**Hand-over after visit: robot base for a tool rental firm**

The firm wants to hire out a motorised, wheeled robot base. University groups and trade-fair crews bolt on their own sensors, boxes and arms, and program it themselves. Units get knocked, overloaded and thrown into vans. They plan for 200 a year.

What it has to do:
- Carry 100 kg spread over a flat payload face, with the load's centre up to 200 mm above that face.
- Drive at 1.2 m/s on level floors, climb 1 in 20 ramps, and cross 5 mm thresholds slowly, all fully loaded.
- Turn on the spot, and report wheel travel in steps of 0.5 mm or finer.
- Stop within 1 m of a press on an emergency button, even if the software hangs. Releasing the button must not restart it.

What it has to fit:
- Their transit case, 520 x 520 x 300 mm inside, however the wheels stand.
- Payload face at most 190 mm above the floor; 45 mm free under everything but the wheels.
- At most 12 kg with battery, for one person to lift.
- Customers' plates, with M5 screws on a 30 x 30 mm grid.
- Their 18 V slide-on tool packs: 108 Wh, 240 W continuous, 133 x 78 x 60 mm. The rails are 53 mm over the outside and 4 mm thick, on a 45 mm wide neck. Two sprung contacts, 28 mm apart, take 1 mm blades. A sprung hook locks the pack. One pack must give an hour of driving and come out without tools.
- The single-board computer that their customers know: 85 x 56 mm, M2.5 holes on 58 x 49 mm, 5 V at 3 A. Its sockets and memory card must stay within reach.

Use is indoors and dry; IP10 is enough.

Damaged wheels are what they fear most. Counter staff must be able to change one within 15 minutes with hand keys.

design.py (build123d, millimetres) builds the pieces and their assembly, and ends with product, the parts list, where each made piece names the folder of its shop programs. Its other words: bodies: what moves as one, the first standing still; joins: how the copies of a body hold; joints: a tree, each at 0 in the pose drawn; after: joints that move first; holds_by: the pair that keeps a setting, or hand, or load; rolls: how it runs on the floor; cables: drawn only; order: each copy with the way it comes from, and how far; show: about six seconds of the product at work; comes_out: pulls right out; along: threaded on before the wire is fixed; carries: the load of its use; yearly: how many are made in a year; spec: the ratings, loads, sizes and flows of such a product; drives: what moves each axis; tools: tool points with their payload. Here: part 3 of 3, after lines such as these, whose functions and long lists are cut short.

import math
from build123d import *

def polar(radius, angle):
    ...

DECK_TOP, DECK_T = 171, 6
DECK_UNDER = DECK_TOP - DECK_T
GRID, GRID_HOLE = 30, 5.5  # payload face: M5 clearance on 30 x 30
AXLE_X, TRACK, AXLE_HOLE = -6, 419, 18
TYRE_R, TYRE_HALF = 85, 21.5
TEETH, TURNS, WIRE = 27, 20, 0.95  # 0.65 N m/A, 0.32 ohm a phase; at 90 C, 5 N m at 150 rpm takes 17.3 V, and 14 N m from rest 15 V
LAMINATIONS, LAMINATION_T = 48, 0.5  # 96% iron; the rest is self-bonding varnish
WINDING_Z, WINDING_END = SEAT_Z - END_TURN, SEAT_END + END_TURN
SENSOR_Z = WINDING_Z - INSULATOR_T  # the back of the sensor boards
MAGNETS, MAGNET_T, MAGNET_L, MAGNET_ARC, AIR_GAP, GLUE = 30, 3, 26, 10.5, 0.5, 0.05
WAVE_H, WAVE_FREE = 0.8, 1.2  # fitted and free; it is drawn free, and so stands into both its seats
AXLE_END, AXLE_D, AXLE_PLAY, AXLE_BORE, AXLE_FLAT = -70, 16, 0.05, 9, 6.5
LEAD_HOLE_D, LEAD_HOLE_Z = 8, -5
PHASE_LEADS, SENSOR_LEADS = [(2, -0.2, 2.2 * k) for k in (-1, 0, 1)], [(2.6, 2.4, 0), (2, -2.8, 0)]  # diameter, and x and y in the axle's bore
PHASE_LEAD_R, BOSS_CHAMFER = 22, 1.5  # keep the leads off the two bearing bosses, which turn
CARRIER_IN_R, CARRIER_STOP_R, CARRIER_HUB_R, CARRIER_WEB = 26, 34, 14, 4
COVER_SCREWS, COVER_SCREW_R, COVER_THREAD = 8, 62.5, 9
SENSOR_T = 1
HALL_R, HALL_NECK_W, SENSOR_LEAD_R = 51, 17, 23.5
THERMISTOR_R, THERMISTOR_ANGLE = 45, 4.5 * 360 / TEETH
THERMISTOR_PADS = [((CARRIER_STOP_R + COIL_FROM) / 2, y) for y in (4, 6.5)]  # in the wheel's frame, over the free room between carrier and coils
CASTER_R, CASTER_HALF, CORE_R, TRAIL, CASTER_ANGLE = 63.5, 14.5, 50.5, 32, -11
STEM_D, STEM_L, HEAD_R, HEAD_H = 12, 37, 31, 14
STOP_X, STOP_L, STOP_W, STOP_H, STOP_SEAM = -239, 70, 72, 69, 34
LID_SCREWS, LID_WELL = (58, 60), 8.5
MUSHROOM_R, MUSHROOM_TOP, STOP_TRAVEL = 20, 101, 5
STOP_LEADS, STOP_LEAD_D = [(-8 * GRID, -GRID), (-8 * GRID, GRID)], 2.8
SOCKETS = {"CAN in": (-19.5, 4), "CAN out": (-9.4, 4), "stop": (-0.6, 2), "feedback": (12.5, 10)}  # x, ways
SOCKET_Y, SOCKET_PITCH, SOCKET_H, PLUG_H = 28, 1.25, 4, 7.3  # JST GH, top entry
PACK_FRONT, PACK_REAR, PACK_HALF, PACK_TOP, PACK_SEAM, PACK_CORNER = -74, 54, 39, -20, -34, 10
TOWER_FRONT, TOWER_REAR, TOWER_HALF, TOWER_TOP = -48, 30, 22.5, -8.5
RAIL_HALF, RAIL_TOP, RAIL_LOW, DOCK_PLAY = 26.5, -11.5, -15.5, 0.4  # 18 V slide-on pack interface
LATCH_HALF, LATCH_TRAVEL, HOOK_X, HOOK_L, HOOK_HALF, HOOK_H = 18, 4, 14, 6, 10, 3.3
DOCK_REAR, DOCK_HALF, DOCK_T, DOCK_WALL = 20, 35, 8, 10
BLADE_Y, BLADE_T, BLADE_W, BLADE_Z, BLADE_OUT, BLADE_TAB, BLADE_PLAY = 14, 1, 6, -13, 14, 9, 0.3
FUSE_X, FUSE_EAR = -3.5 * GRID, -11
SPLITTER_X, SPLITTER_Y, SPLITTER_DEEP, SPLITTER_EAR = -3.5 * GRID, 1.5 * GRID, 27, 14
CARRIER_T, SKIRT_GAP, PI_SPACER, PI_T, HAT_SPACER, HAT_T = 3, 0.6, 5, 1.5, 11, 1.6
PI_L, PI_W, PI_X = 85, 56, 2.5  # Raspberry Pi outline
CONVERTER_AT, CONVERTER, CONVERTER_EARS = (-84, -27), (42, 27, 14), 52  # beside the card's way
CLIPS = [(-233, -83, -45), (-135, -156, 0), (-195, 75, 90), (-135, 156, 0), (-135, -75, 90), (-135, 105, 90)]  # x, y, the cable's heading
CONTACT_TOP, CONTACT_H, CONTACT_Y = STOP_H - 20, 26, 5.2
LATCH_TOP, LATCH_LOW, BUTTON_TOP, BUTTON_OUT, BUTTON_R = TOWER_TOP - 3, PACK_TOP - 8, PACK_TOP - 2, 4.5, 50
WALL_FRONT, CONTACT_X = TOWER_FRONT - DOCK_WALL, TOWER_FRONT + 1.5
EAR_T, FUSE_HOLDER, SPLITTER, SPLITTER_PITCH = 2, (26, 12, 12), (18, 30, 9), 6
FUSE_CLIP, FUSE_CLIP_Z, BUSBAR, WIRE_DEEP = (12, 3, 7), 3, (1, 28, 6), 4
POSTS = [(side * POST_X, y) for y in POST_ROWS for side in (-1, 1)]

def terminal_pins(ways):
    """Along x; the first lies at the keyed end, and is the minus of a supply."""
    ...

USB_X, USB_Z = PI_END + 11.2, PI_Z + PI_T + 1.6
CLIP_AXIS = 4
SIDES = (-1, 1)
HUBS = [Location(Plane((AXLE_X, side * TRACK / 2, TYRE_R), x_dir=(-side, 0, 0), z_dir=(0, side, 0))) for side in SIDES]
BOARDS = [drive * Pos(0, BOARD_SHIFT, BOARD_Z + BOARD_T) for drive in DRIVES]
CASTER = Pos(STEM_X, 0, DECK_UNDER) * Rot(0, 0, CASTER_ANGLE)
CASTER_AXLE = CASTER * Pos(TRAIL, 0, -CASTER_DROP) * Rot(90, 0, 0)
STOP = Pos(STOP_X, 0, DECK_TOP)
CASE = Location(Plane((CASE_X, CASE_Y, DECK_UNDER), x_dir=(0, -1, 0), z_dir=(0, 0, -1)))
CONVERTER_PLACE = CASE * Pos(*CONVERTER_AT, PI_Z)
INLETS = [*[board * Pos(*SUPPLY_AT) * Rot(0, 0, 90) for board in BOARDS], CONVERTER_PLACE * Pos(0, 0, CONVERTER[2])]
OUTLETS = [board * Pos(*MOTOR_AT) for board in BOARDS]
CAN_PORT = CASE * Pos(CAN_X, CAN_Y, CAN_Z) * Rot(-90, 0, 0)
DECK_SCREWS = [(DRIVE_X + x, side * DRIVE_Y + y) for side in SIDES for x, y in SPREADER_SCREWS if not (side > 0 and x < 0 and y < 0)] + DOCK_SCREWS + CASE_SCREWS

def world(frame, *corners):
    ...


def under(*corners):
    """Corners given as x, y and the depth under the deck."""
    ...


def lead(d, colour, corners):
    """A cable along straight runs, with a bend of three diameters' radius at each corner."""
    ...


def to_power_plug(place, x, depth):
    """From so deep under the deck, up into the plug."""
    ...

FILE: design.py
def to_plug(board, name, rise, shift=0):
    return world(board, (SOCKETS[name][0] + shift, SOCKET_Y, PLUG_H + rise), (SOCKETS[name][0] + shift, SOCKET_Y, PLUG_H))


def from_splitter(pole, port, depth):
    """From one of the five clamps of the minus (-1) or plus (1) splitter, counted outward from its middle one, down to that depth."""
    x, y = SPLITTER_X - SPLITTER[2] / 2, pole * (SPLITTER_Y + port * SPLITTER_PITCH)
    return under((x, y, SPLITTER_DEEP + SPLITTER[0] / 2 - WIRE_DEEP), (x, y, depth))


def motor_leads(hub, board, outlet):
    """Three phases from the star's ring, through the carrier and the axle, then in one sleeve to their plug; Hall and encoder cables from their boards."""
    # Dabs of silicone hold them to the carrier
    ring_z, turn_z, out = WINDING_END - 1.5, LEAD_HOLE_Z + 2, AXLE_END - 14
    leads = [lead(d, colour, world(hub, (-CARRIER_STOP_R - 1, y, ring_z), (-PHASE_LEAD_R, y, ring_z), (-PHASE_LEAD_R, y, turn_z), (x, y, turn_z), (x, y, out)))
             for colour, (d, x, y) in zip(("yellow", "green", "blue"), PHASE_LEADS)]
    leads.append(lead(5, "black", world(hub, (0, 0, out), (0, 0, out - 12)) + to_power_plug(outlet, 0, 52)))
    for (d, x, _), r, z in zip(SENSOR_LEADS, (SENSOR_LEAD_R, -SENSOR_LEAD_R), (LEAD_HOLE_Z + 1, LEAD_HOLE_Z - 0.4)):
        inside = world(hub, (r, 0, SENSOR_Z), (r, 0, z), (x, 0, z), (x, 0, out + 2), (x, 24 + x, out + 2))
        leads.append(lead(d, "black", inside + to_plug(board, "feedback", 16 - x, x)))
    pad_x, pad_y = THERMISTOR_PADS[1]
    over = [(*polar(r, angle), SENSOR_Z - SENSOR_T - 0.6) for r, angle in ((THERMISTOR_R - 4, THERMISTOR_ANGLE - 3), (pad_x, 45), (pad_x, 25))]
    leads.append(lead(1, "white", world(hub, (*polar(THERMISTOR_R, THERMISTOR_ANGLE), WINDING_Z - 1), *over, (pad_x, pad_y, SENSOR_Z - SENSOR_T - 0.6))))
    return leads


def supply_leads():
    """Near the deck they keep to the lanes between the grid's holes; elsewhere they run 45 mm and more under it."""
    blade, lane, (minus, plus) = WALL_FRONT - BLADE_TAB, -4.5 * GRID, terminal_pins(2)
    left, right, converter = INLETS
    usb = world(CASE, (USB_X - 5.5, -PI_W / 2 - 9, USB_Z))[0]
    outlet = world(CONVERTER_PLACE, (CONVERTER[0] / 2, -10, CONVERTER[2] / 2))[0]
    return [
        lead(3.4, "red", under((blade, BLADE_Y, -BLADE_Z), (FUSE_X + FUSE_HOLDER[0] / 2, BLADE_Y, -BLADE_Z))),
        lead(3.4, "red", under((FUSE_X - FUSE_HOLDER[0] / 2, BLADE_Y, -BLADE_Z), (lane + 4, BLADE_Y, -BLADE_Z), (lane + 4, BLADE_Y, 47)) + from_splitter(1, -2, 47)[::-1]),
        lead(3.4, "black", under((blade, -BLADE_Y, -BLADE_Z), (-92, -BLADE_Y, -BLADE_Z), (-92, -BLADE_Y, 47)) + from_splitter(-1, -2, 47)[::-1]),
        lead(2.8, "black", from_splitter(-1, 2, 46) + to_power_plug(left, minus, 46)),
        lead(2.8, "red", from_splitter(1, -1, 52) + under((lane, 30, 52), (lane, -70, 52)) + to_power_plug(left, plus, 52)),
        lead(2.8, "black", from_splitter(-1, -1, 57) + under((-82, -25, 57), (-82, 50, 57)) + to_power_plug(right, minus, 57)),
        lead(2.8, "red", from_splitter(1, 2, 47) + under((-85, 95, 47)) + to_power_plug(right, plus, 47)),
        lead(2.8, "black", from_splitter(-1, 0, 57) + under((lane - 6, -30, 57), (lane - 32, 20, 57)) + to_power_plug(converter, minus, 57)),
        lead(2.8, "red", from_splitter(1, 1, 49) + to_power_plug(converter, plus, 49)),
        lead(3, "black", [outlet, outlet + Vector(0, -8, 0), usb + Vector(0, 8, 0), usb])]


def signal_leads():
    """The stop leads and the CAN cables lie close under the deck, above the plugs of the computer's sockets and between the grid's holes."""
    clip, contact, jacket, across = CLIP_AXIS, CONTACT_TOP - CONTACT_H + 5, 12, 17
    boxes = [world(STOP, (x - STOP_X, y, jacket)) for x, y in STOP_LEADS]
    cores = [lead(1.2, colour, world(STOP, *[(x - STOP_X + 0.6 * end, y, z) for z in (jacket, across)], *[(13 * end, side * CONTACT_Y, z) for z in (across, contact)]))
             for side, (x, y) in zip(SIDES, STOP_LEADS) for end, colour in zip(SIDES, ("brown", "blue"))]
    left = under((*STOP_LEADS[0], 12), (-257, -45, 7), (-257, -63, clip), (-226, -94, clip), (-212, -113, 6), (-190, -134, 6), (-162, -159.5, clip), (-108, -159.5, clip), (-104, -162, 48))
    right = under((*STOP_LEADS[1], 12), (-222, 45, 7), (-195, 45, clip), (-195, 105, clip), (-160, 105, clip), (-160, 158, clip), (-108, 158, clip), (-104, 161, 46))
    can = world(CAN_PORT, (0, 0, PLUG_H), (0, 0, 30)) + under((-252, -48, 14), (-252, -63, clip), (-223, -92, clip), (-209, -111, 6), (-187, -132, 6), (-160, -156.5, clip),
                                                            (-108, -156.5, clip), (-104, -156, 38))
    link = under((-105, -135, 42), (-133, -130, 25), (-133, -105, clip), (-133, 125, clip), (-128, 135, 40), (-80, 140, 56))
    return [*cores, lead(STOP_LEAD_D, "black", boxes[0] + left + to_plug(BOARDS[0], "stop", 22)), lead(STOP_LEAD_D, "red", boxes[1] + right + to_plug(BOARDS[1], "stop", 20)),
            lead(3, "black", can + to_plug(BOARDS[0], "CAN in", 12)), lead(3, "black", to_plug(BOARDS[0], "CAN out", 16)[::-1] + link + to_plug(BOARDS[1], "CAN in", 29))]


# Order of assembly

def copies(name, count, k=0):
    """The copies of a piece that belong to the k-th group of that count."""
    return [f"{name}-{k * count + n + 1}" for n in range(count)]


def put(names, way, travel, **more):
    return {"put": names, "from": list(way), "travel": travel, **more}


UP, DOWN = (0, 0, 1), (0, 0, -1)


def wheel_steps(k):
    one, outward, inward = lambda *names: [f"{name}-{k + 1}" for name in names], (0, SIDES[k], 0), (0, -SIDES[k], 0)
    inboard, outboard = copies("End insulator", 2, k)
    laminations = copies("Lamination", LAMINATIONS, k)
    return [
        {"group": f"hall {k + 1}", "steps": [{"put": one("Hall board")}, put(copies("Hall sensor", 3, k), outward, 12)]},
        # The die drops its blanks in order on a keyed mandrel; there they are pressed to height between stops and baked into one stack
        {"group": f"stack {k + 1}", "steps": [{"put": laminations[:1]}, *[put([name], outward, 5) for name in laminations[1:]]]},
        {"group": f"stator {k + 1}", "steps": [
            {"put": one("Axle")}, put(one("Stator carrier"), outward, 40), put([inboard], outward, 35), put([f"@stack {k + 1}"], outward, 35), put([outboard], outward, 10),
            {"put": one("Winding"), "in_place": "wound"}, put(one("Thermistor", "Hall insulator"), inward, 10),
            put([f"@hall {k + 1}"], inward, 60), put(one("Encoder board"), inward, 60), put(copies("Sensor screw", 3, k), inward, 15),
            {"put": one("Lead potting"), "in_place": "poured"}, put(one("Wave washer"), outward, 12)]},
        {"group": f"cover {k + 1}", "steps": [
            {"put": one("Inner cover")}, put(one("Encoder ring"), outward, 15), put(one("Inboard bearing inner ring", "Inboard bearing outer ring"), outward, 18),
            put(one("Bore circlip"), outward, 8)]},
        {"group": f"wheel {k + 1}", "steps": [
            {"put": one("Rotor shell")}, put(one("Flux ring"), inward, 32), put(one("Magnet comb"), inward, 35),
            put(copies("Magnet", MAGNETS // 2, k), inward, 32), put(copies("South magnet", MAGNETS // 2, k), inward, 32),
            put(one("Outboard bearing inner ring", "Outboard bearing outer ring"), inward, 40), put(one("Tyre"), inward, 48), put([f"@stator {k + 1}"], inward, 45),
            put([f"@cover {k + 1}"], inward, 62), put(copies("Cover screw", COVER_SCREWS, k), inward, 15), put(one("Circlip"), inward, 52), put(one("Shaft seal"), inward, 50)]}]


def controller_steps(k):
    one = lambda *names: [f"{name}-{k + 1}" for name in names]
    parts = one("Supply terminal", "Motor terminal", "Enable socket", "Feedback socket") + copies("CAN socket", 2, k)
    return [{"group": f"board {k + 1}", "steps": [{"put": one("Controller board")}, put(parts, DOWN, 10)]},
            {"group": f"controller {k + 1}", "steps": [
                {"put": one("Heat spreader")}, put(one("Thermal pad", "Brake resistor"), DOWN, 15), put(one("Resistor screw"), DOWN, 20),
                put([f"@board {k + 1}"], DOWN, 15), put(copies("Board screw", len(POSTS), k), DOWN, 25)]}]


CASTER_FORK = ["Caster fork-1", "Caster bolt-1", "Caster bolt nut-1"]
CASTER_WHEEL = ["Caster core-1", "Caster tread-1", "Caster bearing-1"]
CAN_PLUGS = [*copies("CAN plug", 3), "CAN terminator-1"]
BATTERY = ["Battery top-1", "Battery case-1", *copies("Battery contact", 2)]

order = [
    *wheel_steps(0), *wheel_steps(1), *controller_steps(0), *controller_steps(1),
    # Blades, fuse holder and splitters are wired on the bench, as one loom that ends in three keyed plugs.
    {"group": "dock", "steps": [
        {"put": ["Battery dock-1"]}, put(copies("Dock insert", 2), DOWN, 25), put(copies("Contact blade", 2), (-1, 0, 0), 80), put(copies("Blade screw", 2), DOWN, 20),
        put(["Fuse holder-1", *copies("Fuse clip", 2)], DOWN, 30), put(["Tapping screw-1"], DOWN, 30),
        *[put([f"Splitter-{k}", f"Splitter busbar-{k}"], (-1, 0, 0), 20) for k in (1, 2)], put(["Tapping screw-2", "Tapping screw-3"], (-1, 0, 0), 25)]},
    {"group": "converter", "steps": [{"put": ["Converter-1"]}, put(["Supply terminal-3"], DOWN, 10)]},
    {"group": "CAN interface", "steps": [{"put": ["CAN board-1"]}, put(["CAN socket-5"], DOWN, 10)]},
    {"group": "carrier", "steps": [{"put": ["Computer carrier-1"]}, put(copies("Carrier insert", 4), DOWN, 10)]},
    {"put": ["Deck-1"]},
    put(["@controller 1", "@controller 2", "@dock", "@carrier"], DOWN, 115), put(copies("Deck screw", len(DECK_SCREWS)), UP, 20), put(copies("Carrier nut", 2), DOWN, 25),
    put(["Computer-1", "@converter"], DOWN, 40), put(copies("Standoff", 4) + ["Tapping screw-4", "Tapping screw-5"], DOWN, 30), put(["@CAN interface"], DOWN, 30),
    put(["CAN plug-4"], (-1, 0, 0), 20), put(["Supply plug-1"], (1, 0, 0), 10), put(["Computer cover-1"], DOWN, 40), put(copies("Case screw", 4), DOWN, 25),
    put(["Stop box base-1"], UP, 20), put(copies("Box washer", 4), UP, 40), put(copies("Box screw", 4), UP, 50), put(copies("Box washer", 4, 1), DOWN, 15), put(copies("Box nut", 4), DOWN, 15),
    put(copies("Axle block", 2), DOWN, 80), *[step for k, side in enumerate(SIDES) for step in (
        put(copies("Block screw", 4, k), (0, side, 0), 25), put([f"@wheel {k + 1}"], (0, side, 0), 50))],
    put(copies("Axle clamp", 2), DOWN, 25), put(copies("Clamp bolt", 8), DOWN, 30),
    put(["Caster stem-1", "Caster upper race-1", "Caster lower race-1", *CASTER_FORK, *CASTER_WHEEL], DOWN, 45), put(["Stem washer-1"], UP, 35), put(["Stem nut-1"], UP, 35),
    put(copies("Cable clip", len(CLIPS)) + copies("Cable bush", 2), DOWN, 15), put(copies("Lead collar", 2), UP, 40),
    put(CAN_PLUGS + copies("Enable plug", 2) + copies("Feedback plug", 2) + copies("Power plug", 3) + copies("Motor plug", 2), DOWN, 15),
    put(["Stop box lid-1", "Legend disc-1", "Stop collar-1", "Stop mushroom-1", *copies("Contact block", 2)], UP, 30), put(copies("Lid screw", 4), UP, 50),
    put(["Fuse-1"], DOWN, 15), put(["Memory card-1"], (0, 1, 0), 25),
    put([*BATTERY, "Battery latch-1"], (1, 0, 0), 100)]  # the dock presses the latch down on the way


def magnets(k):
    return copies("Magnet", MAGNETS // 2, k) + copies("South magnet", MAGNETS // 2, k)


def wheel_body(k):
    singles = ("Rotor shell", "Flux ring", "Magnet comb", "Inner cover", "Encoder ring", "Tyre", "Inboard bearing outer ring", "Outboard bearing outer ring", "Bore circlip", "Shaft seal")
    return [f"{name}-{k + 1}" for name in singles] + magnets(k) + copies("Cover screw", COVER_SCREWS, k)


def side_joins(k):
    pairs = [("Stator carrier", "Axle", "press"), ("Flux ring", "Rotor shell", "press"),  # both on a straight knurl, against a shoulder
             ("Outboard bearing outer ring", "Rotor shell", "press"), ("Inboard bearing outer ring", "Inner cover", "press"), ("Shaft seal", "Inner cover", "press"),
             ("Circlip", "Axle", "snap"), ("Bore circlip", "Inner cover", "snap"),  # set with pliers
             ("Thermistor", "Winding", "glue"), ("Hall insulator", "Winding", "glue"), ("Hall board", "Hall insulator", "glue"),
             ("Encoder ring", "Inner cover", "glue"), ("Lead potting", "Axle", "glue"), ("Magnet comb", "Flux ring", "glue"),
             ("Brake resistor", "Controller board", "solder"), ("Motor plug", "Motor terminal", "press"),
             ("Thermal pad", "Heat spreader", "glue"),  # it clings by its own tack, and the board squeezes it by 15%
             ("Supply terminal", "Controller board", "solder"), ("Motor terminal", "Controller board", "solder"), ("Enable socket", "Controller board", "solder"),
             ("Feedback socket", "Controller board", "solder"), ("Enable plug", "Enable socket", "snap"), ("Feedback plug", "Feedback socket", "snap")]
    inboard, outboard = copies("End insulator", 2, k)
    stack = [inboard, *copies("Lamination", LAMINATIONS, k), outboard]
    return [*[[f"{a}-{k + 1}", f"{b}-{k + 1}", how] for a, b, how in pairs],
            [stack[1], f"Stator carrier-{k + 1}", "glue"], *[[a, b, "glue"] for a, b in zip(stack, stack[1:])],  # the whole stack is bonded, and bonded to the carrier
            [f"Winding-{k + 1}", outboard, "glue"],  # wound round the teeth, and varnished
            *[[name, f"Flux ring-{k + 1}", "glue"] for name in magnets(k)],
            *[[name, f"Hall board-{k + 1}", "solder"] for name in copies("Hall sensor", 3, k)],
            *[[name, f"Controller board-{k + 1}", "solder"] for name in copies("CAN socket", 2, k)],
            *[[plug, socket, "snap"] for plug, socket in zip(CAN_PLUGS[2 * k:], copies("CAN socket", 2, k))]]


def made(folder, material, finish):
    return {"folder": folder, "material": material, "finish": finish}


def bought(name, material, finish, grams, **more):
    return {"bought": name, "material": material, "finish": finish, "grams": grams, **more}


def thread(male, d, pitch, start, end, at=(0, 0)):
    return {"male": male, "d": d, "pitch": pitch, "from": [*at, start], "to": [*at, end]}


CASTER_UNIT = "swivel castor 127 x 29, polyurethane tread, stem M12 x 37, 110 kg"
STOP_UNIT = "emergency stop station lid with 22 mm button, 40 mm head, twist release, 2 NC, 24 V 5 A"
BATTERY_UNIT = "slide-on tool battery, lithium-ion 18 V 6 Ah 108 Wh, with protection circuit and thermistor"
FUSE_UNIT, SPLITTER_UNIT = "blade fuse holder 32 V 30 A, screw ear", "lever splitter, 5 x 4 mm2, 32 A, screw ear"
CASTER_AXIS = list((CASTER_AXLE * Pos(0, 0, 1)).position - CASTER_AXLE.position)

product = {
    "name": "Hub motor robot base",
    "yearly": 200,
    "pieces": {
        "Deck": made("deck", "aluminium 5052-H32", "aluminium"),  # edges and holes are deburred by brush before bending
        "Axle block": made("axle_block", "aluminium 6061-T6", "aluminium"),
        "Axle clamp": made("axle_clamp", "structural steel S355", "zinc steel"),
        "Axle": made("axle", "steel C45", "blackened steel"),
        "Stator carrier": made("stator_carrier", "aluminium 6061-T6", "aluminium"),
        "Lamination": made("lamination", "electrical steel M400-50A", "steel"),
        "End insulator": made("end_insulator", "PET", "#d8c832 plastic"),
        "Hall insulator": made("hall_insulator", "PET", "#d8c832 plastic"),
        "Hall board": made("hall_board", "FR4", "green plastic"),
        "Encoder board": made("encoder_board", "FR4", "green plastic"),
        "Rotor shell": made("rotor_shell", "aluminium 6061-T6", "#262524 paint"),
        "Inner cover": made("inner_cover", "aluminium 6061-T6", "#262524 paint"),
        "Flux ring": made("flux_ring", "mild steel S235", "steel"),
        "Magnet comb": made("magnet_comb", "PET", "#ece6d6 plastic"),
        "Tyre": made("tyre", "rubber NR", "black rubber"),
        "Heat spreader": made("heat_spreader", "aluminium 6061-T6", "aluminium"),
        "Thermal pad": made("thermal_pad", "silicone", "#7fa6c9 rubber"),  # ceramic-filled gap pad, 3 W/m K
        "Controller board": made("controller_board", "FR4", "black plastic"),
        "Battery dock": made("battery_dock", "PA12", "black plastic"),
        "Dock insert": made("dock_insert", "brass C360", "brass") | {"threads": [thread(False, 4, 0.7, 0, -DOCK_T)]},
        "Contact blade": made("contact_blade", "brass C260", "tin"),
        "Computer carrier": made("computer_carrier", "PA12", "black plastic"),
        "Computer cover": made("computer_cover", "PA12", "black plastic"),
        # Only the wire and the slot liners are bought: the maker winds the coils on the teeth
        "Winding": bought(f"enamelled copper wire {WIRE} mm, {TEETH} coils of {TURNS} turns in star, 0.32 ohm a phase, 18 V 7.7 A, 22 A peak", "copper", "copper", 255),
        "Lead potting": bought("neutral-cure silicone potting compound", "silicone", "black rubber", 0.8),
        "Magnet": bought("neodymium arc magnet N35SH 10 x 3 x 26, north on the hollow face, marked at one end", "neodymium", "nickel", 5.8),
        "South magnet": bought("neodymium arc magnet N35SH 10 x 3 x 26, south on the hollow face", "neodymium", "nickel", 5.8),
        "Encoder ring": bought("multipole ring magnet 55 x 47 x 1.8, 80 poles", "ferrite", "#3b3028 plastic", 4.2),
        "Hall sensor": bought("Hall latch DRV5013, TO-92S, 5 V", "plastic", "black plastic", 0.1),
        "Thermistor": bought("NTC thermistor 10 k, B 3950", "plastic", "black plastic", 0.1),
        "Inboard bearing inner ring": {"bought": "BEARING 6003 2RS C3"},
        "Inboard bearing outer ring": {"bought": "BEARING 6003 2RS C3"},
        "Outboard bearing inner ring": {"bought": "BEARING 6001 2RS C3"},
        "Outboard bearing outer ring": {"bought": "BEARING 6001 2RS C3"},
        "Wave washer": bought(f"wave spring washer 12 x 18 x 0.2, for 12 mm shaft, {WAVE_FREE} mm free, 25 N at {WAVE_H}", "spring steel", "bright steel", 0.2, flexible=True),
        "Circlip": bought("shaft circlip DIN 471 17 x 1, groove 16.2 x 1.1", "spring steel", "blackened spring steel", 0.8),
        "Bore circlip": bought("bore circlip DIN 472 35 x 1.5, groove 37 x 1.6", "spring steel", "blackened spring steel", 3.5),
        "Shaft seal": bought("rotary shaft seal 17 x 28 x 4, type A, nbr", "rubber", "black rubber", 3.5),
        "Caster stem": bought(CASTER_UNIT, "zinc steel", "zinc steel", 130, threads=[thread(True, STEM_D, 1.75, 0, STEM_L)]),
        "Caster upper race": bought(CASTER_UNIT, "steel", "bright steel", 13),
        "Caster lower race": bought(CASTER_UNIT, "steel", "bright steel", 6),
        "Caster fork": bought(CASTER_UNIT, "zinc steel", "zinc steel", 250),
        "Caster bolt": bought(CASTER_UNIT, "zinc steel", "zinc steel", 55),
        "Caster bolt nut": bought(CASTER_UNIT, "zinc steel", "zinc steel", 5),
        "Caster bearing": bought(CASTER_UNIT, "steel", "bright steel", 32),
        "Caster core": bought(CASTER_UNIT, "PP", "#d9d6d0 plastic", 115),
        "Caster tread": bought(CASTER_UNIT, "polyurethane", "#b01e24 plastic", 140),
        "Stem washer": bought("large or penny washer ISO7093 M12, 37 x 3, zinc steel", "mild steel", "zinc steel", 22),
        "Stem nut": {"bought": "ISO4032 M12"},  # set with medium threadlocker
        # Base and lid screws are sold with the station; they stand apart here because the box is opened to fit it
        "Stop box base": bought("push-button box base 70 x 72", "ABS", "black plastic", 42,
                                threads=[thread(False, 4, 0.7, STOP_SEAM, STOP_SEAM - 14, (sx * LID_SCREWS[0] / 2, sy * LID_SCREWS[1] / 2)) for sx in SIDES for sy in SIDES]),
        "Stop box lid": bought(STOP_UNIT, "ABS", "#d6d3d4 plastic", 40),
        "Legend disc": bought(STOP_UNIT, "ABS", "#efd21c plastic", 3),
        "Stop collar": bought(STOP_UNIT, "PA6", "black plastic", 16),
        "Stop mushroom": bought(STOP_UNIT, "PA6", "#d93a30 plastic", 14),
        "Contact block": bought(STOP_UNIT, "PA6", "dark grey plastic", 11),
        "Battery case": bought(BATTERY_UNIT, "ABS", "black plastic", 760),
        "Battery top": bought(BATTERY_UNIT, "ABS", "#f0b010 plastic", 110),
        "Battery contact": bought(BATTERY_UNIT, "phosphor bronze", "tin", 1.5, flexible=True),
        "Battery latch": bought(BATTERY_UNIT, "ABS", "black plastic", 12),
        "Fuse holder": bought(FUSE_UNIT, "PA6", "black plastic", 5),
        "Fuse clip": bought(FUSE_UNIT, "brass", "tin", 2),
        "Fuse": bought("blade fuse ATO 32 V 25 A", "PA6", "#ece6d6 plastic", 1.5),
        "Splitter": bought(SPLITTER_UNIT, "PC", "#e07820 plastic", 5.5),
        "Splitter busbar": bought(SPLITTER_UNIT, "copper", "tin", 1.5),
        "Converter": bought("potted step-down converter, 9 to 36 V in, 5 V 3 A out, short-circuit proof", "plastic", "black plastic", 35),
        "Computer": bought("single-board computer Raspberry Pi 4, 5 V 5 W", "FR4", "green plastic", 46),
        "CAN board": bought("CAN interface HAT, MCP2515, 120 ohm, 3.3 V", "FR4", "blue plastic", 20),
        "Supply plug": bought("angled USB-C plug, 5 V 3 A", "plastic", "black plastic", 3),
        "Memory card": bought("microSD card", "plastic", "black plastic", 0.3),
        "Supply terminal": bought("keyed board connector XT30UPB-M, 2-way, 15 A, 30 A peak", "PA6", "#e8c820 plastic", 1.2),
        "Power plug": bought("keyed cable plug XT30U-F, 2-way, 15 A, 30 A peak", "PA6", "#e8c820 plastic", 1.2),
        "Motor terminal": bought("keyed board connector MR30PB-M, 3-way, 15 A, 30 A peak", "PA6", "#e8c820 plastic", 1.6),
        "Motor plug": bought("keyed cable plug MR30-F, 3-way, 15 A, 30 A peak", "PA6", "#e8c820 plastic", 1.8),
        "Brake resistor": bought("thick-film brake resistor 6.8 ohm, TO-247 with insulated base, 100 W on a heat sink", "ceramic", "black plastic", 3.5),
        **{f"{name} {kind}": bought(f"JST GH {kind}, {ways}-way", "PA6", "#ece6d6 plastic", 0.1 * ways)
           for name, ways in (("CAN", 4), ("Enable", 2), ("Feedback", 10)) for kind in ("socket", "plug")},
        "CAN terminator": bought("JST GH plug, 4-way, with 120 ohm terminator", "PA6", "#ece6d6 plastic", 0.5),
        "Cable clip": bought("self-adhesive cable clip 16 x 16", "PA6", "black plastic", 1),
        "Cable bush": bought("nylon snap bush for a 5.5 hole, bore 3.4, 6 mm panel", "PA6", "black plastic", 0.2),
        "Lead collar": bought("adhesive-lined heat-shrink sleeve 6 to 2, 8 long", "LDPE", "black plastic", 0.1),
        "Box washer": bought("large or penny washer ISO7093 M4, 12 x 1, zinc steel", "mild steel", "zinc steel", 0.8),
        "Standoff": bought("male-female hexagon standoff M2.5 x 11 + 6, 5 across flats, brass", "brass", "brass", 2,
                           threads=[thread(True, 2.5, 0.45, -0.7, -6), thread(False, 2.5, 0.45, HAT_SPACER, HAT_SPACER - 6)]),
        "Deck screw": bought("countersunk socket screw M4 x 12, 90 degrees, with locking patch, stainless", "stainless steel 304", "bright steel", 1.5, threads=[thread(True, 4, 0.7, -2.5, -12)]),
        **{name: {"bought": f"{size} with locking patch"} for name, size in {
            "Block screw": "ISO7380 M5x16", "Clamp bolt": "ISO4762 M5x20", "Cover screw": "ISO7380 M4x10", "Sensor screw": "ISO7380 M2.5x6",
            "Board screw": "ISO7045 M3x8", "Resistor screw": "ISO7045 M3x10", "Case screw": "ISO7045 M2.5x8"}.items()},
        **{name: {"bought": size} for name, size in {
            "Lid screw": "ISO7045 M4x40", "Tapping screw": "TAPPING 2.9x9.5", "Blade screw": "TAPPING 2.2x6.5",
            "Box screw": "ISO7045 M4x20", "Box nut": "ISO10511 M4", "Carrier nut": "ISO4032 M4",
            "Carrier insert": "INSERT M2.5x4"}.items()},
    },
    "bodies": {"frame": ["Deck-1"], "left wheel": wheel_body(0), "right wheel": wheel_body(1), "caster fork": CASTER_FORK, "caster wheel": CASTER_WHEEL,
               "stop button": ["Stop mushroom-1"], "battery": BATTERY, "battery latch": ["Battery latch-1"]},
    "joins": [*side_joins(0), *side_joins(1),
              # Sprung contacts grip the fuse, the card and the plugs, and all pull out by hand
              *[["Fuse-1", name, "press"] for name in copies("Fuse clip", 2)], ["Supply plug-1", "Computer-1", "press"], ["Memory card-1", "Computer-1", "press"],
              *[[plug, terminal, "press"] for plug, terminal in zip(copies("Power plug", 3), copies("Supply terminal", 3))],
              ["Supply terminal-3", "Converter-1", "solder"], ["CAN socket-5", "CAN board-1", "solder"], ["CAN plug-4", "CAN socket-5", "snap"],
              *[[name, "Battery dock-1", "press"] for name in copies("Dock insert", 2)],
              # The heat-set inserts are drawn at their hole's size; their knurl is 0.4 larger, and melts into the wall
              *[[name, "Computer carrier-1", "press"] for name in copies("Carrier insert", 4)],
              *[[name, "Deck-1", "glue"] for name in copies("Cable clip", len(CLIPS))], *[[name, "Deck-1", "snap"] for name in copies("Cable bush", 2)]],
    "joints": [
        *[{"name": name, "type": "hinge", "on": "frame", "moves": name, "at": list(hub.position), "axis": [0, -1, 0]} for name, hub in zip(("left wheel", "right wheel"), HUBS)],
        {"name": "caster swivel", "type": "hinge", "on": "frame", "moves": "caster fork", "at": list(CASTER.position), "axis": [0, 0, 1]},
        {"name": "caster wheel", "type": "hinge", "on": "caster fork", "moves": "caster wheel", "at": list(CASTER_AXLE.position), "axis": CASTER_AXIS},
        {"name": "stop button", "type": "slide", "on": "frame", "moves": "stop button", "at": [STOP_X, 0, DECK_TOP + MUSHROOM_TOP], "axis": [0, 0, -1], "range": [0, STOP_TRAVEL],
         "holds_by": ["Stop mushroom-1", "Stop collar-1"]},  # a spring and a catch inside the switch; the twist that frees it is left out
        {"name": "battery", "type": "slide", "on": "frame", "moves": "battery", "at": [0, 0, DECK_UNDER + RAIL_LOW], "axis": [1, 0, 0], "range": [0, DOCK_REAR - TOWER_FRONT + 5],
         "comes_out": True, "after": {"battery latch": LATCH_TRAVEL}},
        {"name": "battery latch", "type": "slide", "on": "battery", "moves": "battery latch", "at": [PACK_REAR - 10, 0, DECK_UNDER + LATCH_TOP], "axis": [0, 0, -1], "range": [0, LATCH_TRAVEL],
         "holds_by": ["Battery latch-1", "Battery top-1"]}],  # a spring inside the pack holds it up
    # The controllers ramp at 1.0 m/s2 and reverse at 0.5 m/s at most. That keeps the caster down, empty or with the payload's centre up to 250 over the deck;
    # peak torque is for turning and for sills. Their firmware is left out
    "drives": [{"joint": name, "by": [f"Winding-{k + 1}", magnets(k)[0]], "rated": 5, "peak": 14, "speed": 900, "brake": False} for k, name in enumerate(("left wheel", "right wheel"))],
    "tools": [{"on": "Deck-1", "at": [-3 * GRID, 0, DECK_TOP], "payload_kg": 100}],
    "carries": [{"on": ["Deck-1"], "newtons": 981}],
    "rolls": {"along": [-1, 0, 0], "wheels": [["left wheel", "Tyre-1"], ["right wheel", "Tyre-2"], ["caster wheel", "Caster tread-1"]]},
    # 18 V, 13 A (30 A for seconds): battery, contact blades, 25 A fuse, 2.5 mm2 to the splitters; from there 1.5 mm2 silicone wire and an XT30 plug to each controller and to the converter.
    # Each controller draws 15 A at most, is held to 110 W in steady running, measures the battery and stops at 15 V.
    # Braking returns up to 55 W a wheel to the battery. If that is full or cut off, a comparator switches the controller's brake resistor (77 W) on at 22.9 V; a suppressor takes the spikes.
    # 5 V, 3 A: converter to the computer's USB-C socket. Each controller makes its own 5 V and 3.3 V for its logic, its relays and its wheel's sensors.
    # Motors, 7.7 A and 22 A peak: three 1 mm2 phase leads from each controller's MR30 plug, in a sleeve and through the axle, to the winding. There is no holding brake.
    # Hall sensors and thermistor (six cores) and encoder (four cores): through the axle to the controller's feedback plug.
    # Stop button: one normally closed contact, on two cores, for each controller. It feeds the coils of two 16 A relays. Open, or with the supply gone, the relays
    # part the motor from the bridge and short its phases, which stops the loaded base in 0.6 m, and lets it creep at 0.13 m/s on a 5% slope.
    # The contact also clears a latch in the gate driver's enable line, so that freeing the button starts nothing: only a new command from the operator arms the drives.
    # Each controller reads its contact and reports it over CAN; both stop when either opens, and neither is armed again until both have opened and closed.
    # CAN: computer, left controller, right controller; 120 ohm on the CAN board and in the terminator.
    "cables": [*[cable for wheel in zip(HUBS, BOARDS, OUTLETS) for cable in motor_leads(*wheel)], *supply_leads(), *signal_leads()],
    "order": order,
    "show": [{"move": {"caster swivel": -CASTER_ANGLE, "roll": 600}, "seconds": 2.5}, {"move": {"caster swivel": 180 - CASTER_ANGLE, "roll": 500}, "seconds": 1},
             {"move": {"roll": 0}, "seconds": 2}, {"move": {"stop button": STOP_TRAVEL}, "seconds": 0.5}],
    "spec": {"grams": 10300, "size": [None, TRACK + 2 * TYRE_HALF, None], "volts": 18, "watts": 240, "ip": 10,
             "loads": [{"joint": "left wheel", "newton_metres": 14}, {"joint": "right wheel", "newton_metres": 14}, {"on": "Stop mushroom-1", "newtons": 200, "way": [0, 0, -1]}]},
}
